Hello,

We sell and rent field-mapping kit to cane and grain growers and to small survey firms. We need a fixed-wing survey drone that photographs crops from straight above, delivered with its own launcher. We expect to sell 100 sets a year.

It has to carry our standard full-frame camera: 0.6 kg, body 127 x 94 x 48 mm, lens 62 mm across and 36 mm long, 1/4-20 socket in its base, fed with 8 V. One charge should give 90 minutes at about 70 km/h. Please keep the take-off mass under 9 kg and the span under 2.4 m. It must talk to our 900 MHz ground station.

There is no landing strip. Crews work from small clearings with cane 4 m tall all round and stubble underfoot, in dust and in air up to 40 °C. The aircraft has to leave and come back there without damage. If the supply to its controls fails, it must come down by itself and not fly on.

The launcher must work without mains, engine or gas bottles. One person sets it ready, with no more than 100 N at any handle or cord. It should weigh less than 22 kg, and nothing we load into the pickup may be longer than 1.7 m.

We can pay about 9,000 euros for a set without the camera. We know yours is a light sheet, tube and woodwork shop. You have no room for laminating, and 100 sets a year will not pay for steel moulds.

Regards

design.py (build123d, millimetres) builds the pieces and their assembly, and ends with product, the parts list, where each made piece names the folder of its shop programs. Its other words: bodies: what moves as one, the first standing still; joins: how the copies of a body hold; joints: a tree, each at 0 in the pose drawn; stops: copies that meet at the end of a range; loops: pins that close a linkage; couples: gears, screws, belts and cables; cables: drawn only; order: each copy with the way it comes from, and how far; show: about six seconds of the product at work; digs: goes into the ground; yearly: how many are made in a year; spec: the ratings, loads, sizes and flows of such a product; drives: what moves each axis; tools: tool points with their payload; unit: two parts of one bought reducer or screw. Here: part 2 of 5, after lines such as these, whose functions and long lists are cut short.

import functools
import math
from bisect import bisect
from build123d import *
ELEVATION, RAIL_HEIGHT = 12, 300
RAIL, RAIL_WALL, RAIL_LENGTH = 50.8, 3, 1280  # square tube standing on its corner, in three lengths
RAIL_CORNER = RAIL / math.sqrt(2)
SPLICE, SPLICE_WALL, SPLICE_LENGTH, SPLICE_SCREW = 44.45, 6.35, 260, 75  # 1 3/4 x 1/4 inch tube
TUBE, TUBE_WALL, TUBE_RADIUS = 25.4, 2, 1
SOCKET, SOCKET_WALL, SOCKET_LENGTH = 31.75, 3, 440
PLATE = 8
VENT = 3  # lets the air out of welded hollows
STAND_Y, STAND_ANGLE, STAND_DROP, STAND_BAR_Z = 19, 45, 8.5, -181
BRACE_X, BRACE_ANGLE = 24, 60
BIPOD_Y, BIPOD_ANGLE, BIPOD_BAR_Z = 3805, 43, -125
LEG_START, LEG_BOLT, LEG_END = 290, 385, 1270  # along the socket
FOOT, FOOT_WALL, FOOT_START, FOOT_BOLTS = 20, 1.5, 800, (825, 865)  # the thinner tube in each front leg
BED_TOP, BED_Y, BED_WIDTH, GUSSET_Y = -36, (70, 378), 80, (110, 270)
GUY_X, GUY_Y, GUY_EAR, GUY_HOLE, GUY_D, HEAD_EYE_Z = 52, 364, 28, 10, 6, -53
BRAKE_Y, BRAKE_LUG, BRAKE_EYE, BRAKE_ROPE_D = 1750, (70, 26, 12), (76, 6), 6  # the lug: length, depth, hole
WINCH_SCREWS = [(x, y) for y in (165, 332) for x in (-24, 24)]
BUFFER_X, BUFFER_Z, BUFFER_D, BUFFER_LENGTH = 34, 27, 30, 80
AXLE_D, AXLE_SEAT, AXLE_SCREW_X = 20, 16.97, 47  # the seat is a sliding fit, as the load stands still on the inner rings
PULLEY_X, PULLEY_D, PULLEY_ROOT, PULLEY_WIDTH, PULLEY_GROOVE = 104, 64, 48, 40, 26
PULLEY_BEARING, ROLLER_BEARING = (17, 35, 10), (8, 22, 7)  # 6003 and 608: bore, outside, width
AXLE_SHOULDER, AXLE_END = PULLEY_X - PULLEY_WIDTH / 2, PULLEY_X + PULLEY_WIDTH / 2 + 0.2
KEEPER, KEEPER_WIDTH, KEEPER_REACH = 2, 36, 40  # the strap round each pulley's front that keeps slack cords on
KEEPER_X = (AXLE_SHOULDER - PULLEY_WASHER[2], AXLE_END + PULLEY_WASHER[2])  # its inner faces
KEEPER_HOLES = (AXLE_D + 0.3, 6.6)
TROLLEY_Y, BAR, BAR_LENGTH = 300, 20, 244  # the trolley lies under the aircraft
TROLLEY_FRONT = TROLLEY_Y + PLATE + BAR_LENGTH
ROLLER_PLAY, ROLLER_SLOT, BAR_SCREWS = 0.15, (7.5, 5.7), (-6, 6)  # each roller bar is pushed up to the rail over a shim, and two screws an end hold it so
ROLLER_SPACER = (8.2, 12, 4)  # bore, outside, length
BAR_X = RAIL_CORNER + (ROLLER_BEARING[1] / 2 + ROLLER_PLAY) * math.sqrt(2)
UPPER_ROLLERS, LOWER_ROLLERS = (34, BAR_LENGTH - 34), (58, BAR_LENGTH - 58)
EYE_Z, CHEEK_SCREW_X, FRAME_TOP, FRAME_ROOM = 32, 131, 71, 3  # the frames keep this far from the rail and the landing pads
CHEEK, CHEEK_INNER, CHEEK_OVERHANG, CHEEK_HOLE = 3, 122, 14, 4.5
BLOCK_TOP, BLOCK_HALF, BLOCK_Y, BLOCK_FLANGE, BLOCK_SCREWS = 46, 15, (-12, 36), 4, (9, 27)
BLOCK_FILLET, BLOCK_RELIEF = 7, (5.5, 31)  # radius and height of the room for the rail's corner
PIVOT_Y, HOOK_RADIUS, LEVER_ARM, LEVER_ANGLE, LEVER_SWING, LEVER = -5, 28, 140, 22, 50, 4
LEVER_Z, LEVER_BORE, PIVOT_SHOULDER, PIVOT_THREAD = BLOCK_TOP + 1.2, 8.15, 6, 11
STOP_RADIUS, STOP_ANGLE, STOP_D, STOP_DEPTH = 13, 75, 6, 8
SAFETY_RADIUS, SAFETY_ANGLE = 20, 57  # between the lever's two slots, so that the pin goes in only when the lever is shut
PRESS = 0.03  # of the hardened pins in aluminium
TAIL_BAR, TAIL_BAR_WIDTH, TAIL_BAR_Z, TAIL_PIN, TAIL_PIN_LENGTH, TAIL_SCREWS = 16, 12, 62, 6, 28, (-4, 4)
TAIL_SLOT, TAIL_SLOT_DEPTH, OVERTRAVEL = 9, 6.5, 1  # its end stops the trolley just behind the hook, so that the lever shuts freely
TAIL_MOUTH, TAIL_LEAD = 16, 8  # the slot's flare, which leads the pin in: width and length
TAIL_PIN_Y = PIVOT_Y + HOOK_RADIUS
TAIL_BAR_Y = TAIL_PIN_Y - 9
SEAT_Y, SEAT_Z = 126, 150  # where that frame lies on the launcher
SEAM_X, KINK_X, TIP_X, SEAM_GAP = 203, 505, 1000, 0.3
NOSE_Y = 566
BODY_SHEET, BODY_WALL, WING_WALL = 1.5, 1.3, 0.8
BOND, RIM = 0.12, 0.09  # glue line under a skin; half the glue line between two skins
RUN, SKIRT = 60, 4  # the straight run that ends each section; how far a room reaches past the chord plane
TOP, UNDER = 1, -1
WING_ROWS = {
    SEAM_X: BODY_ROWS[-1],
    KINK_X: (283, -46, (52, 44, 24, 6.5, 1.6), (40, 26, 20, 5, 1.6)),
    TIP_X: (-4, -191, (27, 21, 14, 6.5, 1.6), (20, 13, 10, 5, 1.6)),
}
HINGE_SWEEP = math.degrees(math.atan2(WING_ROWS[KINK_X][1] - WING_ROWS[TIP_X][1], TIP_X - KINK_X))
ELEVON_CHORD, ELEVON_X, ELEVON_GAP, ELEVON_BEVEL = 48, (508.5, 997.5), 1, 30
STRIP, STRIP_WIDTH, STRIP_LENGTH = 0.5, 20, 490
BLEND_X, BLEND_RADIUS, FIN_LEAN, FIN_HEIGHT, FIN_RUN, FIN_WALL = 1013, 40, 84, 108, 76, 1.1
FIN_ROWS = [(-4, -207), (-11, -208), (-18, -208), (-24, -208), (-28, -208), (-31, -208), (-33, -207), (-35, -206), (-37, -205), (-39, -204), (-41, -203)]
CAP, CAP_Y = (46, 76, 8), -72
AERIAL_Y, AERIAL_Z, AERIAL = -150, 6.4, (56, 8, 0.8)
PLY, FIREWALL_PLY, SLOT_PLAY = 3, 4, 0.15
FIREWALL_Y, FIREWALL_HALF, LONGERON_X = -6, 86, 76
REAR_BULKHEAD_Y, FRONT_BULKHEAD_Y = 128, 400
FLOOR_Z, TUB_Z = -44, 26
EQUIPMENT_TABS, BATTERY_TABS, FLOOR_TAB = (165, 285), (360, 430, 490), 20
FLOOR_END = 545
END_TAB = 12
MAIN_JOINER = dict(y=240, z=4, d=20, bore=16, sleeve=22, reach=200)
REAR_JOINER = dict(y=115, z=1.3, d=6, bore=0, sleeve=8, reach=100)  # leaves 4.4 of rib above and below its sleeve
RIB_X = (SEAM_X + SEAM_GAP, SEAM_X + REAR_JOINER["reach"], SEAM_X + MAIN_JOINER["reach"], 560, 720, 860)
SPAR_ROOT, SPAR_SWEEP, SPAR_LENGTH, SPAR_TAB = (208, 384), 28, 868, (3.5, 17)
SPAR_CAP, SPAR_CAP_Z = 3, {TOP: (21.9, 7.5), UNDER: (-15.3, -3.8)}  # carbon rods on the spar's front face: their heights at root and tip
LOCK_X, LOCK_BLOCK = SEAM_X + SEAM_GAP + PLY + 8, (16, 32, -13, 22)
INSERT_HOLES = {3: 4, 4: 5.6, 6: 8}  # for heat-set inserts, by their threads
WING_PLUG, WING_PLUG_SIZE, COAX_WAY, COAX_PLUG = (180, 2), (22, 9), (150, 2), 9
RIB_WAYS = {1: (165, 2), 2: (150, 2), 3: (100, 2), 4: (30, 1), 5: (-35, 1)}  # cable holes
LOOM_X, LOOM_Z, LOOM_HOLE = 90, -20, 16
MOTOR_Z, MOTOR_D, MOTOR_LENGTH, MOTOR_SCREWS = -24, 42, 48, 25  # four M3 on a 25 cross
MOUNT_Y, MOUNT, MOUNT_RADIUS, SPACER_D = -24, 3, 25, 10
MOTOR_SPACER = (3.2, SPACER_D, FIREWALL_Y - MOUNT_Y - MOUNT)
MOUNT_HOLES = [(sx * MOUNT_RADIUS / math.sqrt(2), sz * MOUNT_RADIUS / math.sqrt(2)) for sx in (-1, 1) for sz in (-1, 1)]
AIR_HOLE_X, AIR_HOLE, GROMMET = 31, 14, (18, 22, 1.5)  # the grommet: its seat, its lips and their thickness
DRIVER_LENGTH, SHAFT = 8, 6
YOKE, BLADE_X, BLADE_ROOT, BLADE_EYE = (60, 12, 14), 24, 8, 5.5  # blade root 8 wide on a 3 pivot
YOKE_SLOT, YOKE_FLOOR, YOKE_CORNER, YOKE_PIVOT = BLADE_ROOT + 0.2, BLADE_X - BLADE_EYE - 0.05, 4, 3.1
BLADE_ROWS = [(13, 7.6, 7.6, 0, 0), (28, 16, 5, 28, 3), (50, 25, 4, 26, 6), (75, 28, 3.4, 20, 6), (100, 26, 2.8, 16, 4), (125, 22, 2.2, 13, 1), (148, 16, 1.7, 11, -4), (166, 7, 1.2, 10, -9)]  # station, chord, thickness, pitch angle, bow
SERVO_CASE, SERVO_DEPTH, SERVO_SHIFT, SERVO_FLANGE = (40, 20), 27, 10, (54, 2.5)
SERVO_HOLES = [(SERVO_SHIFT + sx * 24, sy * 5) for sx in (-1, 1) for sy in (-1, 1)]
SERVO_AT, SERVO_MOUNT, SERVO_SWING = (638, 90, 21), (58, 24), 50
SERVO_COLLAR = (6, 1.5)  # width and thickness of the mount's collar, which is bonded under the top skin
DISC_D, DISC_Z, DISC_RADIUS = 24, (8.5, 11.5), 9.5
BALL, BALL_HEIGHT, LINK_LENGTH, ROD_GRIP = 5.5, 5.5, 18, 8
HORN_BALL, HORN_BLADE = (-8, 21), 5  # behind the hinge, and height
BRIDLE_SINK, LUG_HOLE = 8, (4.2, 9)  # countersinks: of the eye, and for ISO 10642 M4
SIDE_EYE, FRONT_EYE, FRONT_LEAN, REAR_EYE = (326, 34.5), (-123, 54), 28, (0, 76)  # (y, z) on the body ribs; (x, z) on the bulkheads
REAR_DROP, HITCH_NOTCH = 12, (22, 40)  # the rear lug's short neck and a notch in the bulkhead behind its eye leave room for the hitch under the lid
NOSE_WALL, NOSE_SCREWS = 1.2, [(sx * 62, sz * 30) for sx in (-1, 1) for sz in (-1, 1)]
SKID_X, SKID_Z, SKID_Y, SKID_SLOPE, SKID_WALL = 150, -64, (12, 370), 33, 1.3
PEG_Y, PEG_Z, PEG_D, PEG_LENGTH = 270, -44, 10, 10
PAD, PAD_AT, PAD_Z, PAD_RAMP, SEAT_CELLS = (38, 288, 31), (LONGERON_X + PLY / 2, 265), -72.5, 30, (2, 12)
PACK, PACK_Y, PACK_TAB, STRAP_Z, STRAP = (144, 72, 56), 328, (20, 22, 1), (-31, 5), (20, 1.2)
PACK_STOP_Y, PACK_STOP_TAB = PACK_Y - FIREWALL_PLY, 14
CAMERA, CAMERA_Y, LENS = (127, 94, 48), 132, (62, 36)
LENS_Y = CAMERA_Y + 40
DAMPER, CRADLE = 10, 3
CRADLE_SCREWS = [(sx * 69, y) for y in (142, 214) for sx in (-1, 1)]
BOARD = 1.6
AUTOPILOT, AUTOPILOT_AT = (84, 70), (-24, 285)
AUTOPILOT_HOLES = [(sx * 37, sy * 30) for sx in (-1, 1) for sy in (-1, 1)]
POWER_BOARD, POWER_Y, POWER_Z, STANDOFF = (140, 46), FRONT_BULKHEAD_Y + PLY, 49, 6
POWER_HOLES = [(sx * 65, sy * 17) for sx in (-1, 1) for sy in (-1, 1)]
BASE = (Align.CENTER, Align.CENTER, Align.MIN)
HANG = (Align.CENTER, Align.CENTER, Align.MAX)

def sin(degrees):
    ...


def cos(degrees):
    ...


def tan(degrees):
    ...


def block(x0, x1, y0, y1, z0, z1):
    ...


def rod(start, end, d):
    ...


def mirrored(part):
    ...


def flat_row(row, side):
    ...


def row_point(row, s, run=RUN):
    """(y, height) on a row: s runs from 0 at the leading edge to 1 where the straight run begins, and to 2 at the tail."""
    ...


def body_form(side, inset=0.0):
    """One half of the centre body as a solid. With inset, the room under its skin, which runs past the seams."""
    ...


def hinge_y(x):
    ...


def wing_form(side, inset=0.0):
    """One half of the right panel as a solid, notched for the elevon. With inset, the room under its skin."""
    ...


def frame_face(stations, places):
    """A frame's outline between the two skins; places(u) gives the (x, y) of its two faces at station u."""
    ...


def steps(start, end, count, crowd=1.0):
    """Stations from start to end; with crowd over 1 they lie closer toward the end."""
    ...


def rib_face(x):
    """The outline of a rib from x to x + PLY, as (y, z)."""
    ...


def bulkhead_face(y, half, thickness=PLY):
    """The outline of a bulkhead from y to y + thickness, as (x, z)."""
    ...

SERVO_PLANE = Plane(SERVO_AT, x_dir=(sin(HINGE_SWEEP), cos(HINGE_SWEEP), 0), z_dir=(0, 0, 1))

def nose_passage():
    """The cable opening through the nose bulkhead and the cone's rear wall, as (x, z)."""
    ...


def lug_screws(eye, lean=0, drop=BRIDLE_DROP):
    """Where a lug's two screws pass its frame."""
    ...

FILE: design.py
def make_camera_cradle():
    with BuildPart() as cradle:
        with BuildSketch():
            with Locations((0, sum(y for _, y in CRADLE_SCREWS) / 4)):
                RectangleRounded(147, 86, 5)
            with Locations((0, CAMERA_Y)):
                RectangleRounded(90, 24, 4)
            with Locations((0, LENS_Y)):
                Circle(LENS[0] / 2 + 2, mode=Mode.SUBTRACT)
            with Locations((0, LENS_Y + 6)):
                with GridLocations(96, 1, 2, 1):
                    RectangleRounded(16, 52, 6, mode=Mode.SUBTRACT)
            with Locations(*CRADLE_SCREWS):
                Circle(3.4 / 2, mode=Mode.SUBTRACT)
        extrude(amount=CRADLE)
        with BuildSketch(Plane.XZ.offset(-CAMERA_Y)):
            Trapezoid(90, CRADLE + 36, 60, align=(Align.CENTER, Align.MIN))
            with Locations((0, CRADLE + CAMERA[2] / 2)):
                Circle(6.6 / 2, mode=Mode.SUBTRACT)  # for the 1/4-20 camera screw
        extrude(amount=4)
        for sx in (-1, 1):
            with BuildSketch(Plane.YZ.offset(sx * 20)):
                Polygon((CAMERA_Y - 12, CRADLE), (CAMERA_Y - 4, CRADLE), (CAMERA_Y - 4, 30), align=None)
            extrude(amount=1.5, both=True)
    return cradle.part


# ================================================================ plywood frames, all
SLOT = PLY + SLOT_PLAY
LONGERON_MIDDLE = LONGERON_X + PLY / 2
ROOT_X = SEAM_X - PLY
FIREWALL_TAB_Z = -12


def sleeve_holes(*joiners):
    for joiner in joiners:
        with Locations((joiner["y"], joiner["z"])):
            Circle(joiner["sleeve"] / 2 + 0.1, mode=Mode.SUBTRACT)


def root_ways():
    """The holes that both ribs at a seam share."""
    sleeve_holes(MAIN_JOINER, REAR_JOINER)
    with Locations(WING_PLUG):
        Rectangle(WING_PLUG_SIZE[0] + 0.2, WING_PLUG_SIZE[1] + 0.2, mode=Mode.SUBTRACT)
    with Locations(COAX_WAY):
        Circle(COAX_PLUG / 2 + 0.1, mode=Mode.SUBTRACT)


def make_longeron():
    start, end = FIREWALL_Y + FIREWALL_PLY, NOSE_Y - PLY
    with BuildPart() as longeron:
        with BuildSketch():
            add(frame_face(steps(start, end, 56), lambda y: [(LONGERON_X, y), (LONGERON_X + PLY + 0.3, y)]))
            with Locations((start, FIREWALL_TAB_Z)):
                Rectangle(2 * FIREWALL_PLY - 2, END_TAB)
            with Locations((end, 24), (end, -30)):
                Rectangle(2 * PLY - 1, END_TAB / 2)
            with Locations((REAR_BULKHEAD_Y + PLY / 2, TUB_Z)):
                Rectangle(FRONT_BULKHEAD_Y - REAR_BULKHEAD_Y + SLOT / 2, 100, align=Align.MIN, mode=Mode.SUBTRACT)
            with Locations((REAR_BULKHEAD_Y + PLY / 2, 0)):
                Rectangle(SLOT, 100, align=(Align.CENTER, Align.MIN), mode=Mode.SUBTRACT)
            with Locations((PACK_STOP_Y + FIREWALL_PLY / 2, sum(STRAP_Z) / 2)):
                Rectangle(FIREWALL_PLY + SLOT_PLAY, PACK_STOP_TAB + SLOT_PLAY, mode=Mode.SUBTRACT)
            with Locations(*[(y, FLOOR_Z + PLY / 2) for y in EQUIPMENT_TABS + BATTERY_TABS]):
                Rectangle(FLOOR_TAB + SLOT_PLAY, SLOT, mode=Mode.SUBTRACT)
            sleeve_holes(MAIN_JOINER, REAR_JOINER)
            for y, z, length, height in ((50, -10, 64, 40), (182, -10, 76, 42), (286, -10, 56, 42), (364, -10, 48, 42), (462, 10, 84, 76)):
                with Locations((y, z)):
                    RectangleRounded(length, height, 12, mode=Mode.SUBTRACT)
        extrude(amount=PLY)
    return longeron.part


def bulkhead(y, windows, holes, arch=False):
    """windows: (x, z, width, height); holes: (place, diameter). With arch, it is open between the longerons, for the packs."""
    with BuildPart() as part:
        with BuildSketch():
            add(bulkhead_face(y, ROOT_X))
            Rectangle(2 * SEAM_X - 1, END_TAB)
            with GridLocations(2 * LONGERON_MIDDLE, 1, 2, 1):
                Rectangle(SLOT, 100, align=(Align.CENTER, Align.MAX), mode=Mode.SUBTRACT)
            if arch:
                with Locations((0, TUB_Z)):
                    Rectangle(2 * LONGERON_MIDDLE + SLOT, 120, align=(Align.CENTER, Align.MAX), mode=Mode.SUBTRACT)
            with Locations((-LOOM_X - 2, LOOM_Z), (LOOM_X + 2, LOOM_Z)):
                Circle(LOOM_HOLE / 2, mode=Mode.SUBTRACT)
            for x, z, width, height in windows:
                with Locations((x, z)):
                    RectangleRounded(width, height, 10, mode=Mode.SUBTRACT)
            for at, d in holes:
                with Locations(at):
                    Circle(d / 2, mode=Mode.SUBTRACT)
        extrude(amount=PLY)
    return part.part


def make_rear_bulkhead():
    notch = (REAR_EYE[0], REAR_EYE[1] - BRIDLE_SINK / 2 + HITCH_NOTCH[1] / 2, *HITCH_NOTCH)
    return bulkhead(REAR_BULKHEAD_Y, [(0, 10, 132, 92), (-128, 4, 40, 34), (128, 4, 40, 34), notch], [(at, LUG_HOLE[0]) for at in lug_screws(REAR_EYE, drop=REAR_DROP)])


def make_front_bulkhead():
    holes = [*(((x, POWER_Z + z), 3.2) for x, z in POWER_HOLES), *((at, LUG_HOLE[0]) for at in lug_screws(FRONT_EYE, FRONT_LEAN))]
    return bulkhead(FRONT_BULKHEAD_Y, [(sx * 130, -2, 48, 28) for sx in (-1, 1)], holes, arch=True)


def make_nose_bulkhead():
    with BuildPart() as part:
        with BuildSketch():
            add(bulkhead_face(NOSE_Y - PLY, 108))
            add(nose_passage(), mode=Mode.SUBTRACT)
            with Locations(*[(sx * LONGERON_MIDDLE, z) for sx in (-1, 1) for z in (24, -30)]):
                Rectangle(SLOT, END_TAB / 2 + SLOT_PLAY, mode=Mode.SUBTRACT)
            with Locations(*NOSE_SCREWS):
                Circle(3.4 / 2, mode=Mode.SUBTRACT)
        extrude(amount=PLY)
    return part.part


def make_firewall():
    rear = Plane.XZ.offset(-FIREWALL_Y)
    belly = rear.to_local_coords(section(body_form(UNDER, BODY_WALL + BOND), rear).face())
    with BuildPart() as part:
        with BuildSketch():
            add(bulkhead_face(FIREWALL_Y, FIREWALL_HALF, FIREWALL_PLY))
            split(bisect_by=Plane.ZX)
            add(belly)  # the lower edge follows the tail's rounded corner, a glue line inside it
            Rectangle(2 * FIREWALL_HALF, 200, mode=Mode.INTERSECT)
            with Locations((0, FIREWALL_TAB_Z)):
                with GridLocations(2 * LONGERON_MIDDLE, 1, 2, 1):
                    Rectangle(SLOT, END_TAB + SLOT_PLAY, mode=Mode.SUBTRACT)
            with Locations((0, MOTOR_Z)):
                with Locations(*MOUNT_HOLES):
                    Circle(4.3 / 2, mode=Mode.SUBTRACT)
                with GridLocations(2 * AIR_HOLE_X, 1, 2, 1):
                    Circle(AIR_HOLE / 2, mode=Mode.SUBTRACT)
        extrude(amount=FIREWALL_PLY)
    return part.part


def make_body_rib():
    with BuildPart() as rib:
        with BuildSketch():
            add(rib_face(ROOT_X))
            root_ways()
            with Locations(*[(y + PLY / 2, 0) for y in (REAR_BULKHEAD_Y, FRONT_BULKHEAD_Y)]):
                Rectangle(SLOT, END_TAB + SLOT_PLAY, mode=Mode.SUBTRACT)
            with Locations(*lug_screws(SIDE_EYE)):
                Circle(LUG_HOLE[0] / 2, mode=Mode.SUBTRACT)
            with Locations((276, 2), (376, 2)):
                Circle(10, mode=Mode.SUBTRACT)
        extrude(amount=PLY)
    return rib.part


def floor_face(y0, y1, tabs):
    with BuildSketch() as floor:
        with Locations((0, (y0 + y1) / 2)):
            Rectangle(2 * LONGERON_X, y1 - y0)
        with Locations(*[(0, y) for y in tabs]):
            Rectangle(2 * (LONGERON_X + PLY), FLOOR_TAB)
    return floor.sketch


AUTOPILOT_SCREWS = [(AUTOPILOT_AT[0] + x, AUTOPILOT_AT[1] + y) for x, y in AUTOPILOT_HOLES]


def make_equipment_floor():
    face = floor_face(REAR_BULKHEAD_Y + PLY, PACK_STOP_Y, EQUIPMENT_TABS)
    with BuildPart() as floor:
        with BuildSketch():
            add(face)
            with Locations((0, LENS_Y)):
                Circle(LENS[0] / 2 + 6, mode=Mode.SUBTRACT)
            with Locations(AUTOPILOT_AT):
                RectangleRounded(52, 60, 10, mode=Mode.SUBTRACT)
            with Locations(*CRADLE_SCREWS, *AUTOPILOT_SCREWS):
                Circle(3.2 / 2, mode=Mode.SUBTRACT)
        extrude(amount=PLY)
    return floor.part


PACKS_HALF = PACK[0] / 2 + 0.2


def make_battery_floor():
    face = floor_face(PACK_STOP_Y, FLOOR_END, BATTERY_TABS)
    with BuildPart() as floor:
        with BuildSketch():
            add(face)
            with Locations((0, FLOOR_END - 42)):
                with GridLocations(PACKS_HALF, 1, 2, 1):
                    RectangleRounded(40, 60, 10, mode=Mode.SUBTRACT)
        extrude(amount=PLY)
    return floor.part


def make_pack_stop():
    """Takes the packs' 280 N at launch; the straps go round it above and below its tabs."""
    with BuildPart() as stop:
        with BuildSketch():
            with Locations((0, FLOOR_Z + PLY)):
                Rectangle(2 * PACKS_HALF, PACK[2], align=(Align.CENTER, Align.MIN))
            with Locations((0, sum(STRAP_Z) / 2)):
                Rectangle(2 * (LONGERON_X + PLY), PACK_STOP_TAB)
        extrude(amount=FIREWALL_PLY)
    return stop.part


SPAR_PLANE = Plane((*SPAR_ROOT, 0), x_dir=(cos(SPAR_SWEEP), -sin(SPAR_SWEEP), 0), z_dir=(-sin(SPAR_SWEEP), -cos(SPAR_SWEEP), 0))
SKEW_SLOT = PLY / cos(SPAR_SWEEP) + PLY * tan(SPAR_SWEEP) + SLOT_PLAY  # where spar and rib cross


def spar_crossing(x):
    """Where the rib at x crosses the spar: along the spar, and y."""
    along = (x + PLY / 2 - SPAR_ROOT[0] + PLY / 2 * sin(SPAR_SWEEP)) / cos(SPAR_SWEEP)
    return along, SPAR_PLANE.from_local_coords((along, 0, PLY / 2)).Y


def cap_z(along, side):
    root, tip = SPAR_CAP_Z[side]
    return root + (tip - root) * along / SPAR_LENGTH


def make_spar():
    def places(u):
        return [tuple(SPAR_PLANE.from_local_coords((u, 0, w)))[:2] for w in (0, PLY)]

    with BuildPart() as spar:
        with BuildSketch():
            add(frame_face(steps(0, SPAR_LENGTH, 40), places))
            Rectangle(2 * SPAR_TAB[0], SPAR_TAB[1], align=(Align.CENTER, Align.MAX))
            with Locations(*[(spar_crossing(x)[0], 0) for x in RIB_X[1:]]):
                Rectangle(SKEW_SLOT, 40, align=(Align.CENTER, Align.MIN), mode=Mode.SUBTRACT)
        extrude(amount=PLY)
    return spar.part


def wing_rib(number):
    x = RIB_X[number]
    with BuildPart() as rib:
        with BuildSketch():
            add(rib_face(x))
            along, y = spar_crossing(x)
            with Locations((y, 0)):
                Rectangle(SKEW_SLOT, 40, align=(Align.CENTER, Align.MAX), mode=Mode.SUBTRACT)
            if number == 0:
                root_ways()
                with Locations((SIDE_EYE[0], 6)):  # clears the bridle lug's nuts
                    SlotOverall(80, 31, mode=Mode.SUBTRACT)
            else:
                sleeve_holes(*[j for j in (MAIN_JOINER, REAR_JOINER) if x <= SEAM_X + j["reach"]])
                with Locations(*[(y + SPAR_CAP / cos(SPAR_SWEEP), cap_z(along, side) + side * (10 - SPAR_CAP / 2 - SLOT_PLAY)) for side in (TOP, UNDER)]):
                    Rectangle(SKEW_SLOT, 20, mode=Mode.SUBTRACT)
                with Locations(RIB_WAYS[number]):
                    SlotOverall(80 - 8 * number, 20 - 2 * number, mode=Mode.SUBTRACT)
        extrude(amount=PLY)
    return rib.part


def make_root_rib():
    return wing_rib(0)


def make_dowel_rib():
    return wing_rib(1)


def make_joiner_rib():
    return wing_rib(2)


def make_inner_rib():
    return wing_rib(3)


def make_middle_rib():
    return wing_rib(4)


def make_outer_rib():
    return wing_rib(5)


# ================================================================ wing fittings
def make_lock_block():
    width, length, z0, z1 = LOCK_BLOCK
    with BuildPart() as part:
        with BuildSketch(Plane.YZ) as face:
            with Locations((0, (z0 + z1) / 2)):
                Rectangle(length, z1 - z0)
            chamfer(face.vertices(), 8)
            with Locations((0, MAIN_JOINER["z"])):
                Circle(MAIN_JOINER["sleeve"] / 2 + 0.1, mode=Mode.SUBTRACT)
        extrude(amount=width / 2, both=True)
        with Locations((0, 0, z1)):
            CounterBoreHole(4.5 / 2, INSERT_HOLES[4] / 2, 8)
    return part.part


@functools.cache
def make_right_servo_mount():
    with BuildPart() as collar:
        with BuildSketch(SERVO_PLANE):
            with Locations((SERVO_SHIFT, 0)):
                RectangleRounded(*(size + 2 * SERVO_COLLAR[0] for size in SERVO_MOUNT), SERVO_COLLAR[0])
                Rectangle(SERVO_CASE[0] + 0.6, SERVO_CASE[1] + 0.6, mode=Mode.SUBTRACT)
        extrude(amount=-SERVO_AT[2])
        add(wing_form(TOP, WING_WALL + BOND), mode=Mode.INTERSECT)
        add(Pos(Z=-SERVO_COLLAR[1]) * wing_form(TOP, WING_WALL + BOND), mode=Mode.SUBTRACT)
    with BuildPart() as mount:
        with BuildSketch(SERVO_PLANE):
            with Locations((SERVO_SHIFT, 0)):
                RectangleRounded(*SERVO_MOUNT, 2.2)
                Rectangle(SERVO_CASE[0] + 0.6, SERVO_CASE[1] + 0.6, mode=Mode.SUBTRACT)
        extrude(amount=-45)
        add(collar.part)
        with Locations(SERVO_PLANE):
            with Locations(*SERVO_HOLES):
                Hole(2.2 / 2, 9)
            with Locations((SERVO_SHIFT, 0, -11)):
                Box(SERVO_MOUNT[0] - 3.4, SERVO_CASE[1] + 0.6, 40, align=HANG, mode=Mode.SUBTRACT)
            with Locations((SERVO_SHIFT, SERVO_MOUNT[1] / 2, -SERVO_AT[2] + 1)):
                Box(14, 6, 8, mode=Mode.SUBTRACT)  # for the lead
        add(block(SERVO_AT[0] - 50, SERVO_AT[0] + 50, SERVO_AT[1] - 40, SERVO_AT[1] + 60, -40, -2) - wing_form(UNDER, WING_WALL + BOND), mode=Mode.SUBTRACT)
    return mount.part


def make_left_servo_mount():
    return mirrored(make_right_servo_mount())


# The elevon's frame: x outward along the hinge, y forward, z up.
HINGE_PLANE = Plane((KINK_X, hinge_y(KINK_X), 0), x_dir=(cos(HINGE_SWEEP), -sin(HINGE_SWEEP), 0), z_dir=(0, 0, 1))
ELEVON_WIDTH = ELEVON_CHORD * cos(HINGE_SWEEP)
ELEVON_ENDS = [(x - KINK_X) / cos(HINGE_SWEEP) for x in ELEVON_X]


def elevon_z(y, side):
    """The elevon continues the panel's straight run."""
    shoulder, tail = flat_row(WING_ROWS[KINK_X], side)[5:]
    return side * (tail + (shoulder - tail) * (ELEVON_WIDTH + y) / (RUN * cos(HINGE_SWEEP)))


def elevon_top(along, y):
    """The plane of the elevon's upper face at this place, its x pointing forward."""
    point = HINGE_PLANE.from_local_coords((along, y, elevon_z(y, TOP)))
    forward = HINGE_PLANE.from_local_coords((along, y + 1, elevon_z(y + 1, TOP))) - point
    return Plane(point, x_dir=forward, z_dir=HINGE_PLANE.x_dir.cross(forward))


def elevon_section():
    chin = -ELEVON_GAP - (elevon_z(0, TOP) - elevon_z(0, UNDER)) * tan(ELEVON_BEVEL)
    return [(y, elevon_z(y, side)) for y, side in ((-ELEVON_GAP, TOP), (-ELEVON_WIDTH, TOP), (-ELEVON_WIDTH, UNDER), (chin, UNDER))]


@functools.cache
def make_right_elevon():
    with BuildPart() as elevon:
        with BuildSketch(Plane.YZ.offset(-20)):
            Polygon(*elevon_section(), align=None)
        extrude(amount=ELEVON_ENDS[1] + 60)
        for end, keep in zip(ELEVON_ENDS, (Keep.TOP, Keep.BOTTOM)):
            split(bisect_by=Plane((end, 0, 0), z_dir=(cos(HINGE_SWEEP), sin(HINGE_SWEEP), 0)), keep=keep)
    return elevon.part


def make_left_elevon():
    return mirrored(make_right_elevon())


def make_hinge_strip():
    with BuildPart() as strip:
        Box(STRIP_WIDTH, STRIP_LENGTH, STRIP, align=BASE)
    return strip.part


STRIP_PLANE = elevon_top(sum(ELEVON_ENDS) / 2, 0).offset(0.03)
ELEVON_AXIS = HINGE_PLANE.from_local_coords((sum(ELEVON_ENDS) / 2, -ELEVON_GAP / 2, elevon_z(0, TOP) + STRIP / 2))
DISC_PLANE = Plane(SERVO_AT, x_dir=HINGE_PLANE.x_dir, z_dir=(0, 0, 1))
DISC_BALL = DISC_PLANE.from_local_coords((DISC_RADIUS, 0, DISC_Z[1] + BALL_HEIGHT))
ROD_STATION = HINGE_PLANE.to_local_coords(DISC_BALL).X
ELEVON_BALL = HINGE_PLANE.from_local_coords((ROD_STATION, *HORN_BALL))
HORN_PLANE = elevon_top(ROD_STATION - BALL_HEIGHT - HORN_BLADE / 2, -25)
ROD_LENGTH = round((DISC_BALL - ELEVON_BALL).length - 2 * (LINK_LENGTH - ROD_GRIP))


def make_elevon_horn():
    eye = HORN_PLANE.to_local_coords(ELEVON_BALL)
    with BuildPart() as horn:
        with BuildSketch():
            RectangleRounded(24, 15, 2)
        extrude(amount=1.6)
        with BuildSketch(Plane.XZ):
            Polygon((-10, 1), (10, 1), (eye.X + 4, eye.Z - 1), (eye.X - 3, eye.Z + 2), align=None)
            with Locations((eye.X, eye.Z)):
                Circle(4.5)
                Circle(2, mode=Mode.SUBTRACT)
        extrude(amount=HORN_BLADE / 2, both=True)
    return horn.part


def fin_planes():
    """Stations of the winglet: out from the tip, round the blend and up the fin. Each plane's x is forward, its y toward the upper skin."""
    turns = [FIN_LEAN * k / 4 for k in range(5)]
    spine = [(TIP_X + SEAM_GAP, 0, 0)] + [(BLEND_X + BLEND_RADIUS * sin(a), BLEND_RADIUS * (1 - cos(a)), a) for a in turns]
    x, z, _ = spine[-1]
    spine += [(x + (height - z) / tan(FIN_LEAN), height, FIN_LEAN) for height in steps(z, FIN_HEIGHT, 5)[1:]]
    return [Plane((x, 0, z), x_dir=(0, 1, 0), z_dir=(cos(a), 0, sin(a))) for x, z, a in spine]


def fin_section(plane, lead, trail, wall):
    halves = []
    for side in (TOP, UNDER):
        row = (lead - 2 * wall, trail, *flat_row(WING_ROWS[TIP_X], side)[2:])
        points = [row_point(row, s, FIN_RUN) for s in steps(0, 1, 10) + ([1.2, 1.4, 1.6] if wall else [1.3, 1.65, 2])]
        halves.append([plane.from_local_coords((y, side * (z - wall * z / (z + 0.6)))) for y, z in points])
    top, under = halves
    return Wire([*(Edge.make_spline(half, parameters=list(range(len(half)))) for half in halves), Edge.make_line(top[-1], under[-1])])


FIN_FOOT = fin_planes()[5]
AERIAL_PLANE = Plane(FIN_FOOT.from_local_coords((AERIAL_Y, AERIAL_Z, 6 + AERIAL[0] / 2)), x_dir=FIN_FOOT.z_dir, z_dir=FIN_FOOT.y_dir)
AERIAL_FEED = -AERIAL[0] / 2 + 10
SPIGOT_Y = (-116, -24)


@functools.cache
def make_right_winglet():
    planes = fin_planes()
    spigot = [Plane.YZ.offset(x) * frame_face(steps(*SPIGOT_Y, 10), lambda y: [(x, y)]).outer_wire() for x in (TIP_X - 12, TIP_X + 1.5)]
    with BuildPart() as winglet:
        add(Solid.make_loft([fin_section(p, *row, 0) for p, row in zip(planes, FIN_ROWS)]))
        with BuildSketch(Plane((planes[-1].origin.X + 1, CAP_Y, FIN_HEIGHT - 3))) as cap_face:
            Ellipse(CAP[0] / 2, CAP[1] / 2)
        cap = extrude(amount=CAP[2], mode=Mode.PRIVATE).solid()
        add(cap.fillet(3.5, cap.edges().filter_by(GeomType.ELLIPSE)))
        with Locations(AERIAL_PLANE):
            Box(AERIAL[0] + 2, AERIAL[1] + 2, 2, align=HANG)
        inner = [planes[0].offset(2), *planes[1:-1], planes[-1].offset(-6)]
        add(Solid.make_loft([fin_section(p, *row, FIN_WALL) for p, row in zip(inner, FIN_ROWS)]), mode=Mode.SUBTRACT)
        add(Solid.make_loft(spigot))
        with BuildSketch(Plane.YZ.offset(TIP_X - 13)):
            with Locations((sum(SPIGOT_Y) / 2 - 2, 0.8)):
                SlotOverall(76, 8)
        extrude(amount=17, mode=Mode.SUBTRACT)
        with Locations(AERIAL_PLANE):
            with Locations((AERIAL_FEED - 2, 0, 0)):
                Box(9, 4, 4, align=HANG, mode=Mode.SUBTRACT)
    return winglet.part


def make_left_winglet():
    return mirrored(make_right_winglet())


# ================================================================ propeller drive
def make_cross_mount():
    with BuildPart() as mount:
        with BuildSketch():
            Circle(18)
            for angle in (45, -45):
                SlotCenterToCenter(2 * MOUNT_RADIUS, 10, rotation=angle)
            Circle(5, mode=Mode.SUBTRACT)
            with PolarLocations(MOTOR_SCREWS / 2, 4):
                Circle(3.4 / 2, mode=Mode.SUBTRACT)
            with Locations(*MOUNT_HOLES):
                Circle(3.4 / 2, mode=Mode.SUBTRACT)
        extrude(amount=MOUNT)
    return mount.part


def bush(bore, outside, length):
    with BuildPart() as part:
        Cylinder(outside / 2, length, align=BASE)
        Hole(bore / 2)
    return part.part


def make_motor_spacer():
    return bush(*MOTOR_SPACER)


def make_yoke():
    length, width, height = YOKE
    with BuildPart() as yoke:
        with BuildSketch():
            RectangleRounded(length, width, YOKE_CORNER)
        extrude(amount=height / 2, both=True)
        for sx in (-1, 1):
            add(block(sx * YOKE_FLOOR, sx * length, -width, width, -YOKE_SLOT / 2, YOKE_SLOT / 2), mode=Mode.SUBTRACT)
        with GridLocations(2 * BLADE_X, 1, 2, 1):
            Hole(YOKE_PIVOT / 2)
        with Locations(Plane.XZ):
            Hole(SHAFT / 2)
        Cylinder(3 / 2, height, align=BASE, mode=Mode.SUBTRACT)  # M3, for the set screw
    return yoke.part


# ================================================================ boards
def bare_board(size, holes):
    with BuildPart() as board:
        with BuildSketch():
            RectangleRounded(*size, 3)
            with Locations(*holes):
                Circle(3.2 / 2, mode=Mode.SUBTRACT)
        extrude(amount=BOARD)
    return board.part


def make_autopilot():
    return bare_board(AUTOPILOT, AUTOPILOT_HOLES)


def make_power_board():
    return bare_board(POWER_BOARD, POWER_HOLES)


# ================================================================ launcher
def tube_cut(size, wall, length, start=0, end=0, width=None):
    """A sawn length of tube or bar along z, square unless it has a width, with the mitres at its two ends."""
    return dict(size=size, width=width or size, wall=wall, length=length, start=start, end=end)


def tube(cut, holes=()):
    """holes: (mouth, way in, diameter, depth)."""
    size, length = cut["size"], cut["length"]
    with BuildPart() as part:
        with BuildSketch(Plane.XY.offset(-size)):
            RectangleRounded(size, cut["width"], TUBE_RADIUS)
            if cut["wall"]:
                Rectangle(size - 2 * cut["wall"], size - 2 * cut["wall"], mode=Mode.SUBTRACT)
        extrude(amount=length + 2 * size)
        for z, mitre, keep in ((0, cut["start"], Keep.TOP), (length, cut["end"], Keep.BOTTOM)):
            split(bisect_by=Plane((0, 0, z), z_dir=(-sin(mitre), 0, cos(mitre))), keep=keep)
        for mouth, way, d, depth in holes:
            add(rod(mouth, Vector(mouth) + Vector(way) * depth, d), mode=Mode.SUBTRACT)
    return part.part


def rail_plane(y, x=0):
    """A tube on its corner along the rail: its +x face looks down to the right, its +y face down to the left."""
    return Plane((x, y, 0), x_dir=(1, 0, -1), z_dir=(0, 1, 0))


def face_holes(size, stations, d, depth, upper=False):
    """Holes in the middle of the two lower, or the two upper, faces of such a tube."""
    out = -1 if upper else 1
    return [((out * nx * size / 2, out * ny * size / 2, z), (-out * nx, -out * ny, 0), d, depth) for z in stations for nx, ny in ((1, 0), (0, 1))]


def leg_plane(y, angle, drop=0):
    """A right leg from the rail's lower face, drop below that face's middle; its x looks up and out."""
    origin = ((RAIL / 2 - drop) * sin(45), y, -(RAIL / 2 + drop) * sin(45))
    return Plane(origin, x_dir=(sin(angle), 0, cos(angle)), z_dir=(cos(angle), 0, -sin(angle)))


def to_ground(plane, angle, size=TUBE):
    """How long a leg is when the rear edge of its foot meets the ground."""
    foot_z = -(RAIL_HEIGHT + (plane.origin.Y - size / 2) * sin(ELEVATION)) / cos(ELEVATION)
    return (plane.origin.Z - foot_z) / sin(angle)


def between_legs(plane, angle, size, z):
    """The length of a crossbar at z between two such legs."""
    return 2 * (plane.origin.X + (plane.origin.Z - z) / tan(angle) - size / 2 / sin(angle))


STAND_PLANE, BIPOD_PLANE = leg_plane(STAND_Y, STAND_ANGLE, STAND_DROP), leg_plane(BIPOD_Y, BIPOD_ANGLE)
BRACE_FOOT = STAND_BAR_Z + TUBE / 2
RAIL_CUT = tube_cut(RAIL, RAIL_WALL, RAIL_LENGTH)
SPLICE_CUT = tube_cut(SPLICE, SPLICE_WALL, SPLICE_LENGTH)
STAND_LEG_CUT = tube_cut(TUBE, TUBE_WALL, to_ground(STAND_PLANE, STAND_ANGLE), 45 - STAND_ANGLE, 90 - STAND_ANGLE)
STAND_BAR_CUT = tube_cut(TUBE, TUBE_WALL, between_legs(STAND_PLANE, STAND_ANGLE, TUBE, STAND_BAR_Z), 90 - STAND_ANGLE, STAND_ANGLE - 90)

BRACE_CUT = tube_cut(TUBE, TUBE_WALL, (BED_TOP - PLATE - BRACE_FOOT) / sin(BRACE_ANGLE), BRACE_ANGLE - 90, BRACE_ANGLE - 90)
SOCKET_CUT = tube_cut(SOCKET, SOCKET_WALL, SOCKET_LENGTH, 45 - BIPOD_ANGLE)
BIPOD_BAR_CUT = tube_cut(TUBE, TUBE_WALL, between_legs(BIPOD_PLANE, BIPOD_ANGLE, SOCKET, BIPOD_BAR_Z), 90 - BIPOD_ANGLE, BIPOD_ANGLE - 90)
FRONT_LEG_CUT = tube_cut(TUBE, TUBE_WALL, LEG_END - LEG_START)
FOOT_CUT = tube_cut(FOOT, FOOT_WALL, to_ground(BIPOD_PLANE, BIPOD_ANGLE, FOOT) - FOOT_START, 0, 90 - BIPOD_ANGLE)
ROLLER_BAR_CUT = tube_cut(BAR, 0, BAR_LENGTH)
TAIL_BAR_CUT = tube_cut(TAIL_BAR, 0, TROLLEY_Y - TAIL_BAR_Y, width=TAIL_BAR_WIDTH)

REAR_JOINT = face_holes(RAIL, [SPLICE_SCREW], 5.5, RAIL_WALL + 1)
FRONT_JOINT = face_holes(RAIL, [RAIL_LENGTH - SPLICE_SCREW], 5.5, RAIL_WALL + 1)
RIVET_NUT, RIVET_HEAD = (7, 12), 10  # its countersunk head lies flush under the latch block
LATCH_HOLES = face_holes(RAIL, BLOCK_SCREWS, RIVET_NUT[0], RAIL_WALL + 1, upper=True)
SPLICE_THREADS = face_holes(SPLICE, [SPLICE_LENGTH / 2 - SPLICE_SCREW, SPLICE_LENGTH / 2 + SPLICE_SCREW], 5, SPLICE_WALL + 1)
SOCKET_HOLES = [((0, -SOCKET / 2, LEG_BOLT), (0, 1, 0), 6.2, SOCKET)]
FRONT_LEG_HOLES = [((0, -TUBE / 2, z - LEG_START), (0, 1, 0), d, TUBE) for z, d in [(LEG_BOLT, 6.2), *((z, 5.1) for z in FOOT_BOLTS)]]
FOOT_HOLES = [((0, -FOOT / 2, z - FOOT_START), (0, 1, 0), 5.1, FOOT) for z in FOOT_BOLTS]
# The right roller bar lies like the rail; its -y face looks up to the right, its -x face up to the left.
ROLLER_THREADS = [((-BAR / 2, 0, z), (1, 0, 0), 8, BAR) for z in UPPER_ROLLERS] + [((0, BAR / 2, z), (0, -1, 0), 8, BAR) for z in LOWER_ROLLERS]
BAR_THREADS = [((-up * sin(45), -up * sin(45), z), (0, 0, into), 5, 15) for z, into in ((0, 1), (BAR_LENGTH, -1)) for up in BAR_SCREWS]
TAIL_THREADS = [((up, 0, TAIL_BAR_CUT["length"]), (0, 0, -1), 4, 14) for up in TAIL_SCREWS]
TAIL_HOLES = [((TAIL_BAR / 2, 0, TAIL_PIN_Y - TAIL_BAR_Y), (-1, 0, 0), TAIL_PIN - PRESS, TAIL_BAR)]


def vent(cut):
    return [((-TUBE / 2, 0, cut["length"] / 2), (1, 0, 0), VENT, TUBE_WALL + 1)]


def make_rear_rail():
    with BuildPart() as rail:
        add(tube(RAIL_CUT, FRONT_JOINT))
        for mouth, into, d, depth in LATCH_HOLES:
            with Locations(Plane(mouth, z_dir=-Vector(into))):
                CounterSinkHole(d / 2, RIVET_HEAD / 2, depth, 90)
    return rail.part


def make_middle_rail():
    return tube(RAIL_CUT, REAR_JOINT + FRONT_JOINT)


def make_front_rail():
    return tube(RAIL_CUT, REAR_JOINT)


def make_splice():
    return tube(SPLICE_CUT, SPLICE_THREADS)


def make_stand_leg():
    return tube(STAND_LEG_CUT)


def make_stand_bar():
    return tube(STAND_BAR_CUT, vent(STAND_BAR_CUT))


def make_brace():
    return tube(BRACE_CUT, vent(BRACE_CUT))


def make_leg_socket():
    return tube(SOCKET_CUT, SOCKET_HOLES)


def make_bipod_bar():
    return tube(BIPOD_BAR_CUT, vent(BIPOD_BAR_CUT))


def make_front_leg():
    return tube(FRONT_LEG_CUT, FRONT_LEG_HOLES)


def make_leg_foot():
    return tube(FOOT_CUT, FOOT_HOLES)


def make_roller_bar():
    return tube(ROLLER_BAR_CUT, ROLLER_THREADS + BAR_THREADS)


def make_tail_bar():
    return tube(TAIL_BAR_CUT, TAIL_THREADS + TAIL_HOLES)


def make_roller_spacer():
    return bush(*ROLLER_SPACER)


def symmetric(half):
    """A whole outline from its right half, which runs upward."""
    return [*half, *((-x, y) for x, y in half[::-1] if x)]


def make_winch_bed():
    with BuildPart() as bed:
        with BuildSketch():
            with Locations((0, sum(BED_Y) / 2)):
                RectangleRounded(BED_WIDTH, BED_Y[1] - BED_Y[0], 5)
            with Locations((0, GUY_Y)):  # ears, which hold the guys clear of the winch rope
                SlotCenterToCenter(2 * GUY_X, GUY_EAR)
                with GridLocations(2 * GUY_X, 1, 2, 1):
                    Circle(GUY_HOLE / 2, mode=Mode.SUBTRACT)
        extrude(amount=PLATE)
        with Locations(*WINCH_SCREWS):
            Hole(8 / 2)
    return bed.part


def make_bed_gusset():
    with BuildPart() as gusset:
        with BuildSketch():
            Polygon((8, BED_TOP), (32, BED_TOP), (32, -12), (RAIL_CORNER - 12, -12), (8, 8 - RAIL_CORNER), align=None)
        extrude(amount=PLATE)
    return gusset.part


LUG_TOP = TUBE_RADIUS * (math.sqrt(2) - 1) - RAIL_CORNER
LUG_EYE_Z = LUG_TOP - BRAKE_LUG[1] / 2


def make_brake_lug():  # holds the brake rope under the rail's lower corner
    length, depth, hole = BRAKE_LUG
    with BuildPart() as lug:
        with BuildSketch() as face:
            Polygon(*symmetric([(14, -depth), (length / 2, -4), (length / 2, 0)]), align=None)
            fillet(face.vertices().group_by(Axis.Y)[0], 10)
            with Locations((0, -depth / 2)):
                Circle(hole / 2, mode=Mode.SUBTRACT)
        extrude(amount=PLATE)
    return lug.part


def make_head_plate():
    with BuildPart() as plate:
        with BuildSketch() as face:
            Polygon(*symmetric([(12, HEAD_EYE_Z - 15), (36, -14), (60, -14), (60, 38), (38, 62), (20, 48), (0, 68)]), align=None)
            fillet(face.vertices(), 5)
            with Locations((0, HEAD_EYE_Z)):
                Circle(GUY_HOLE / 2, mode=Mode.SUBTRACT)
            with Locations((-BUFFER_X, BUFFER_Z), (BUFFER_X, BUFFER_Z)):
                Circle(9 / 2, mode=Mode.SUBTRACT)
            with GridLocations(2 * AXLE_SCREW_X, 1, 2, 1):
                Circle(6.6 / 2, mode=Mode.SUBTRACT)
        extrude(amount=PLATE)
    return plate.part


AXLE_THREAD = 14
AXLE_CROSS_THREADS = [((-AXLE_D / 2, 0, s * AXLE_SCREW_X), (1, 0, 0), 6, AXLE_D) for s in (-1, 1)]


def make_pulley_axle():
    with BuildPart() as axle:
        Cylinder(AXLE_D / 2, 2 * AXLE_SHOULDER)
        Cylinder(AXLE_SEAT / 2, 2 * AXLE_END)
        ends = axle.edges().filter_by(GeomType.CIRCLE).sort_by(Axis.Z)
        chamfer([ends[0], ends[-1]], 0.5)
        with Locations((0, 0, AXLE_END), (0, 0, -AXLE_END)):
            Hole(6 / 2, AXLE_THREAD)
        with Locations(Plane.YZ):
            with GridLocations(1, 2 * AXLE_SCREW_X, 1, 2):
                Hole(6 / 2)
    return axle.part


PULLEY_WEB, PULLEY_FLANK, PULLEY_SEAT = 30, 3, PULLEY_BEARING[1] - 0.08  # the bearings are pressed into the acetal


def make_pulley():
    outside, width = PULLEY_SEAT, PULLEY_BEARING[2]
    half, groove = PULLEY_WIDTH / 2, PULLEY_GROOVE / 2
    profile = [(PULLEY_WEB / 2, half - width), (outside / 2, half - width), (outside / 2, half - 0.5), (outside / 2 + 0.5, half), (PULLEY_D / 2, half), (PULLEY_D / 2, groove + PULLEY_FLANK), (PULLEY_ROOT / 2, groove)]
    with BuildPart() as pulley:
        with BuildSketch(Plane.XZ):
            Polygon(*profile, *((r, -z) for r, z in profile[::-1]), align=None)
        revolve(axis=Axis.Z)
    return pulley.part


def make_cord_keeper():
    """A strap folded to a U: its back lies on the XY plane, and the axle passes through the inner leg, its end screw through the outer one"""
    inner, outer = KEEPER_X
    axle = KEEPER + KEEPER_REACH
    with BuildPart() as keeper:
        with BuildSketch(Plane.XZ):
            with Locations(((inner + outer) / 2, axle)):
                RectangleRounded(outer - inner + 2 * KEEPER, 2 * axle, 2 * KEEPER)
                RectangleRounded(outer - inner, 2 * KEEPER_REACH, KEEPER, mode=Mode.SUBTRACT)
        extrude(amount=KEEPER_WIDTH / 2, both=True)
        with BuildSketch(Plane.YZ):
            SlotCenterPoint((0, 0), (0, axle), KEEPER_WIDTH)
        extrude(amount=outer + 2 * KEEPER, mode=Mode.INTERSECT)
        for x, d in zip(KEEPER_X, KEEPER_HOLES):
            add(rod((x - 2 * KEEPER, 0, axle), (x + 2 * KEEPER, 0, axle), d), mode=Mode.SUBTRACT)
    return keeper.part


CHEEK_Z = SEAT_Z + SKID_Z - CHEEK  # its underside
CHEEK_X = SKID_X + 0.5  # its inner face
CHEEK_THREADS = [((sx * CHEEK_SCREW_X, CHEEK_Z, PLATE / 2), (0, -1, 0), 4, 10) for sx in (-1, 1)]
TAIL_SCREW_HOLES = [((0, TAIL_BAR_Z + up, PLATE), (0, 0, -1), 4.2, PLATE) for up in TAIL_SCREWS]


def make_trolley_frame():
    throat = RAIL_CORNER + FRAME_ROOM * math.sqrt(2)
    inner, outer = (PAD_AT[0] + sx * (PAD[0] / 2 + FRAME_ROOM + 2) for sx in (-1, 1))
    floor = SEAT_Z + PAD_Z - PAD[2] - FRAME_ROOM
    half = [(0, throat), (throat, 0), (throat - 10, -10), (throat + 2, -22), (64, -22), (CHEEK_X - 4, 50), (CHEEK_X - 4, CHEEK_Z), (CHEEK_INNER - 4, CHEEK_Z),
            (outer, floor), (inner, floor), (inner - 28, FRAME_TOP)]
    with BuildPart() as frame:
        with BuildSketch() as face:
            Polygon(*symmetric(half), align=None)
            fillet(face.vertices(), 3)
            with Locations(*[(sx * BAR_X, up) for sx in (-1, 1) for up in BAR_SCREWS]):
                SlotOverall(*ROLLER_SLOT, mode=Mode.SUBTRACT)
            for x, z, d in ((*BRAKE_EYE, 8), (PULLEY_X, EYE_Z, 8.5)):
                with Locations((-x, z), (x, z)):
                    Circle(d / 2, mode=Mode.SUBTRACT)
        extrude(amount=PLATE)
        add([rod(mouth, Vector(mouth) + Vector(way) * depth, d) for mouth, way, d, depth in CHEEK_THREADS + TAIL_SCREW_HOLES], mode=Mode.SUBTRACT)
    return frame.part


CHEEK_Y = (TROLLEY_Y - CHEEK_OVERHANG, TROLLEY_FRONT + PLATE + CHEEK_OVERHANG)
CHEEK_SCREWS = [(CHEEK_SCREW_X, y + PLATE / 2) for y in (TROLLEY_Y, TROLLEY_FRONT)]


def cheek_wall(foot):
    """The cheek's upright wall as (y, z) from the height foot up: a hook for the peg, open forward."""
    y, z, room = SEAT_Y + PEG_Y, SEAT_Z + PEG_Z, PEG_D / 2 + 0.3
    with BuildSketch() as wall:
        Polygon((CHEEK_Y[0], foot), (CHEEK_Y[1], foot), (CHEEK_Y[1], z - room - 3), (CHEEK_Y[1] - 12, z - room), (y + 14, z - room), (y + 14, z + room + 6), (y - 24, z + room + 6), (CHEEK_Y[0], z - room), align=None)
        with Locations((y + 20 + room - PEG_D / 2, z)):
            SlotCenterToCenter(40, 2 * room, mode=Mode.SUBTRACT)
    return wall.sketch


@functools.cache
def make_right_cheek():
    bend_x, bend_z = CHEEK_X - CHEEK, CHEEK_Z + 2 * CHEEK
    wall = cheek_wall(bend_z)
    with BuildPart() as cheek:
        with BuildSketch(Plane.XZ.offset(-CHEEK_Y[0])):
            with Locations((bend_x, bend_z)):
                Circle(2 * CHEEK)
                Circle(CHEEK, mode=Mode.SUBTRACT)
                Rectangle(10, 10, align=(Align.MIN, Align.MAX), mode=Mode.INTERSECT)
            with Locations((CHEEK_INNER, CHEEK_Z)):
                Rectangle(bend_x - CHEEK_INNER, CHEEK, align=Align.MIN)
        extrude(amount=CHEEK_Y[0] - CHEEK_Y[1])
        extrude(Plane.YZ.offset(CHEEK_X) * wall, CHEEK, dir=(1, 0, 0))
        with Locations(*[(x, y, CHEEK_Z) for x, y in CHEEK_SCREWS]):
            Hole(CHEEK_HOLE / 2, 2 * CHEEK)
    return cheek.part


def make_left_cheek():
    return mirrored(make_right_cheek())


STOP_PIN = (STOP_RADIUS * cos(STOP_ANGLE), PIVOT_Y + STOP_RADIUS * sin(STOP_ANGLE))
SAFETY_PIN = (SAFETY_RADIUS * cos(SAFETY_ANGLE), PIVOT_Y + SAFETY_RADIUS * sin(SAFETY_ANGLE))
BLOCK_FOOT, TAIL_SLOT_END = 29, TAIL_PIN_Y - OVERTRAVEL + (TAIL_SLOT - TAIL_PIN) / 2
BLOCK_PINS = dict(pivot=((0, PIVOT_Y), 6, PIVOT_THREAD + 2), stop=(STOP_PIN, STOP_D - PRESS, STOP_DEPTH), safety=(SAFETY_PIN, 4.1, 9))  # place, diameter, depth
BLOCK_HOLES = [((sx * (RAIL / 2 + BLOCK_FLANGE) * sin(45), y, (RAIL / 2 + BLOCK_FLANGE) * sin(45)), (-sx * sin(45), 0, -sin(45)), 5.5, BLOCK_FLANGE + 1) for y in BLOCK_SCREWS for sx in (-1, 1)]


def latch_block_face():
    """The block seen from behind, as (x, z)."""
    flange = RAIL_CORNER + BLOCK_FLANGE * math.sqrt(2)
    with BuildSketch() as face:
        Polygon(*symmetric([(20, -4), (BLOCK_FOOT, 5), (BLOCK_FOOT, flange - BLOCK_FOOT), (BLOCK_HALF, flange - BLOCK_HALF), (BLOCK_HALF, BLOCK_TOP)]), align=None)
        fillet(face.vertices().group_by(Axis.Y)[-2], BLOCK_FILLET)
    return face.sketch


def latch_block_seat():
    """The room for the rail in it."""
    with BuildSketch() as face:
        Polygon((0, RAIL_CORNER), (-RAIL_CORNER - 14, -14), (RAIL_CORNER + 14, -14), align=None)
        with Locations((0, BLOCK_RELIEF[1] - 5)):
            SlotCenterToCenter(10, 2 * BLOCK_RELIEF[0], rotation=90)
    return face.sketch


def make_latch_block():
    face, seat = latch_block_face(), latch_block_seat()
    with BuildPart() as part:
        extrude(Plane.XZ.offset(-BLOCK_Y[0]) * face, BLOCK_Y[1] - BLOCK_Y[0], dir=(0, 1, 0))
        extrude(Plane.XZ * seat, BLOCK_Y[1], dir=(0, 1, 0), mode=Mode.SUBTRACT)
        with BuildSketch(Plane.XY.offset(BLOCK_TOP)):
            SlotCenterPoint((0, BLOCK_Y[1]), (0, TAIL_SLOT_END), TAIL_SLOT)
            Polygon(*symmetric([(TAIL_SLOT / 2, BLOCK_Y[1] - TAIL_LEAD), (TAIL_MOUTH / 2, BLOCK_Y[1])]), align=None)
        extrude(amount=-TAIL_SLOT_DEPTH, mode=Mode.SUBTRACT)
        for (x, y), d, depth in BLOCK_PINS.values():
            with Locations((x, y, BLOCK_TOP)):
                Hole(d / 2, depth)
        add([rod(Vector(mouth) - Vector(way), Vector(mouth) + Vector(way) * depth, d) for mouth, way, d, depth in BLOCK_HOLES], mode=Mode.SUBTRACT)
    return part.part


LEVER_EYE = (LEVER_ARM * cos(LEVER_ANGLE), LEVER_ARM * sin(LEVER_ANGLE))
SAFETY_HOLE = ((SAFETY_PIN[0], SAFETY_PIN[1] - PIVOT_Y), 4.4)


def make_release_lever():
    """The hook's face is an arc about the pivot, so that the trolley's pull neither opens nor shuts it."""
    with BuildPart() as lever:
        with BuildSketch():
            Circle(11)
            Polygon((-11, 0), (11, 0), (19.5, HOOK_RADIUS - 4), (-18, HOOK_RADIUS - 4), align=None)
            with Locations((2, HOOK_RADIUS)):
                Circle(18)
            SlotCenterPoint((LEVER_EYE[0] / 2, LEVER_EYE[1] / 2), LEVER_EYE, 14)
            SlotArc(Edge.make_circle(HOOK_RADIUS - (OVERTRAVEL + 0.6) / 2, start_angle=86, end_angle=150), TAIL_PIN + OVERTRAVEL + 0.6, mode=Mode.SUBTRACT)
            SlotArc(Edge.make_circle(STOP_RADIUS, start_angle=STOP_ANGLE + 1.2, end_angle=STOP_ANGLE + LEVER_SWING - 1.2), STOP_D + 0.6, mode=Mode.SUBTRACT)
            for at, d in (((0, 0), LEVER_BORE), (LEVER_EYE, 5), SAFETY_HOLE):
                with Locations(at):
                    Circle(d / 2, mode=Mode.SUBTRACT)
        extrude(amount=LEVER)
    return lever.part


# ================================================================ bought parts, to their outer sizes
CAP_HEADS = {3: (5.5, 3, 2.5), 4: (7, 4, 3), 5: (8.5, 5, 4), 6: (10, 6, 5), 8: (13, 8, 6)}  # ISO 4762: head, height, key
BUTTON_HEADS = {3: (5.7, 1.65, 2), 4: (7.6, 2.2, 2.5), 5: (9.5, 2.75, 3)}  # ISO 7380
PAN_HEADS = {2.2: (4.2, 1.8), 2.9: (5.5, 2.4)}
NUTS = {3: (5.5, 2.4, 4), 4: (7, 3.2, 5), 5: (8, 4.7, 6.2), 6: (10, 5.2, 7), 8: (13, 6.8, 9.5)}  # flats, height, height with nylon insert


def screw(d, length, head, height, key, edge):
    with BuildPart() as part:
        Cylinder(head / 2, height, align=BASE)
        fillet(part.edges().sort_by(Axis.Z)[-1], edge)
        Cylinder(d / 2, length, align=HANG)
        with BuildSketch(Plane.XY.offset(height)):
            if key:
                RegularPolygon(key / 2, 6, major_radius=False)
            else:
                Rectangle(0.5 * head, 0.6)
                Rectangle(0.6, 0.5 * head)
        extrude(amount=-0.55 * height, mode=Mode.SUBTRACT)
    return part.part


@functools.cache
def cap_screw(d, length):
    return screw(d, length, *CAP_HEADS[d], d / 10)


@functools.cache
def button_screw(d, length):
    return screw(d, length, *BUTTON_HEADS[d], 0.45 * d)


def make_lug_screw():  # ISO 10642 M4x14
    with BuildPart() as part:
        Cone(4 / 2, 8.96 / 2, 2.48, align=HANG)
        Cylinder(4 / 2, 14, align=HANG)
        with BuildSketch():
            RegularPolygon(2.5 / 2, 6, major_radius=False)
        extrude(amount=-1.5, mode=Mode.SUBTRACT)
    return part.part


@functools.cache
def tapping_screw(d, length):
    return screw(d, length, *PAN_HEADS[d], 0, 0.4 * d)


@functools.cache
def lock_nut(d):
    flats, height, overall = NUTS[d]
    with BuildPart() as nut:
        with BuildSketch():
            RegularPolygon(flats / 2, 6, major_radius=False)
        extrude(amount=height)
        Cylinder(0.47 * flats, overall, align=BASE)
        Hole(d / 2)
    return nut.part


def make_jam_nut():  # ISO 4035 M3
    with BuildPart() as nut:
        with BuildSketch():
            RegularPolygon(5.5 / 2, 6, major_radius=False)
        extrude(amount=1.5)
        Hole(3 / 2)
    return nut.part


def make_propeller_nut():  # DIN 1587 M6
    with BuildPart() as nut:
        with BuildSketch():
            RegularPolygon(5, 6, major_radius=False)
        extrude(amount=4.8)
        Cylinder(4.75, 12, align=BASE)
        fillet(nut.edges().sort_by(Axis.Z)[-1], 4.5)
        Cylinder(3, 7.2, align=BASE, mode=Mode.SUBTRACT)
    return nut.part


def pin(d, length, align=BASE):
    with BuildPart() as part:
        Cylinder(d / 2, length, align=align)
        chamfer(part.edges().filter_by(GeomType.CIRCLE), d / 10)
    return part.part


@functools.cache
def insert(d, length):  # its knurls, which sink into the plastic, are left out
    with BuildPart() as part:
        Cylinder(INSERT_HOLES[d] / 2, length, align=HANG)
        Hole(d / 2)
    return part.part


def make_tee_nut():
    with BuildPart() as nut:
        Cylinder(5, 1, align=BASE)
        Cylinder(4.2 / 2, 3.8, align=HANG)
        Hole(3 / 2)
    return nut.part


def inner_ring(bearing):
    bore, outside, width = bearing
    return bush(bore, bore + 0.32 * (outside - bore), width)


def outer_ring(bearing):
    bore, outside, width = bearing
    return bush(bore + 0.32 * (outside - bore) + 0.6, outside, width)


def stud_post(d, height, corners=0):
    """A post with an M3 stud below and an M3 hole above."""
    with BuildPart() as post:
        with BuildSketch():
            RegularPolygon(d / 2, corners, major_radius=False) if corners else Circle(d / 2)
        extrude(amount=height)
        Cylinder(3 / 2, 8, align=HANG)
        with Locations((0, 0, height)):
            Cylinder(3 / 2, 5.4, align=HANG, mode=Mode.SUBTRACT)
    return post.part


def carbon_tube(outside, bore, length, holes=()):
    """Along x from 0, with upright holes for the lock screws; without a bore it is a rod."""
    with BuildPart() as part:
        with BuildSketch(Plane.YZ):
            Circle(outside / 2)
            if bore:
                Circle(bore / 2, mode=Mode.SUBTRACT)
        extrude(amount=length)
        for x in holes:
            with Locations((x, 0, 0)):
                Hole(4.2 / 2)
    return part.part


def make_spar_cap():
    with BuildPart() as cap:
        Box(SPAR_LENGTH - 1, SPAR_CAP, SPAR_CAP, align=(Align.MIN, Align.CENTER, Align.CENTER))
    return cap.part


def make_joiner(joiner):
    half = SEAM_X + joiner["reach"]
    return carbon_tube(joiner["d"] - 0.05, joiner["bore"], 2 * half, [half - LOCK_X, half + LOCK_X] if joiner is MAIN_JOINER else [])


def make_body_sleeve(joiner):
    return carbon_tube(joiner["sleeve"], joiner["d"] + 0.1, 2 * SEAM_X)


def make_wing_sleeve(joiner):
    return carbon_tube(joiner["sleeve"], joiner["d"] + 0.1, joiner["reach"] + PLY, [LOCK_X - RIB_X[0]] if joiner is MAIN_JOINER else [])


def case(length, width, height, radius):
    with BuildPart() as part:
        with BuildSketch():
            RectangleRounded(length, width, radius)
        extrude(amount=height)
    return part.part


def make_motor_stator():
    with BuildPart() as stator:
        Cylinder(MOTOR_D / 2, 8, align=BASE)
        chamfer(stator.edges().sort_by(Axis.Z)[0], 2)
        Cylinder(17, MOTOR_LENGTH - 6, align=BASE)
        Hole(5.05 / 2)
        with PolarLocations(MOTOR_SCREWS / 2, 4):
            Hole(3 / 2, 6.5)
    return stator.part


def make_motor_rotor():
    seat = MOTOR_LENGTH + DRIVER_LENGTH
    with BuildPart() as rotor:
        with Locations((0, 0, 8.3)):
            Cylinder(MOTOR_D / 2, MOTOR_LENGTH - 8.3, align=BASE)
            chamfer(rotor.edges().sort_by(Axis.Z)[-1], 2)
            Cylinder(17.5, MOTOR_LENGTH - 14.2, align=BASE, mode=Mode.SUBTRACT)
        with Locations((0, 0, MOTOR_LENGTH)):
            with PolarLocations(13.5, 6):
                Hole(3, 7)
            Cylinder(8, DRIVER_LENGTH, align=BASE)
        Cylinder(5 / 2, MOTOR_LENGTH, align=BASE)
        with Locations((0, 0, seat)):
            Cylinder(SHAFT / 2 - 0.01, YOKE[1], align=BASE)
        with Locations((0, 0, seat + YOKE[1])):
            Cylinder(SHAFT / 2, 6, align=BASE)
        add(block(-3, 3, SHAFT / 2 - 0.5, SHAFT, seat + 2, seat + YOKE[1] - 2), mode=Mode.SUBTRACT)  # flat for the set screw
    return rotor.part


def make_blade():
    """Folded aft about z. Its square heel meets the yoke when it is open, its shank when it is folded."""
    with BuildPart() as blade:
        with BuildSketch() as root:
            Polygon((-BLADE_EYE, BLADE_EYE), (-BLADE_EYE, -7), (-4, -14), (4, -14), (BLADE_EYE, -7), (BLADE_EYE, BLADE_EYE), align=None)
            fillet(root.vertices().group_by(Axis.Y)[-1].sort_by(Axis.X)[0], BLADE_EYE)
            Circle(3.1 / 2, mode=Mode.SUBTRACT)
        extrude(amount=BLADE_ROOT / 2, both=True)
        for station, chord, thickness, pitch, bow in BLADE_ROWS:
            with BuildSketch(Plane((bow, -station, 0), x_dir=(sin(pitch), 0, cos(pitch)), z_dir=(0, -1, 0))):
                Ellipse(chord / 2 + 0.01, thickness / 2)
        loft()
    return blade.part
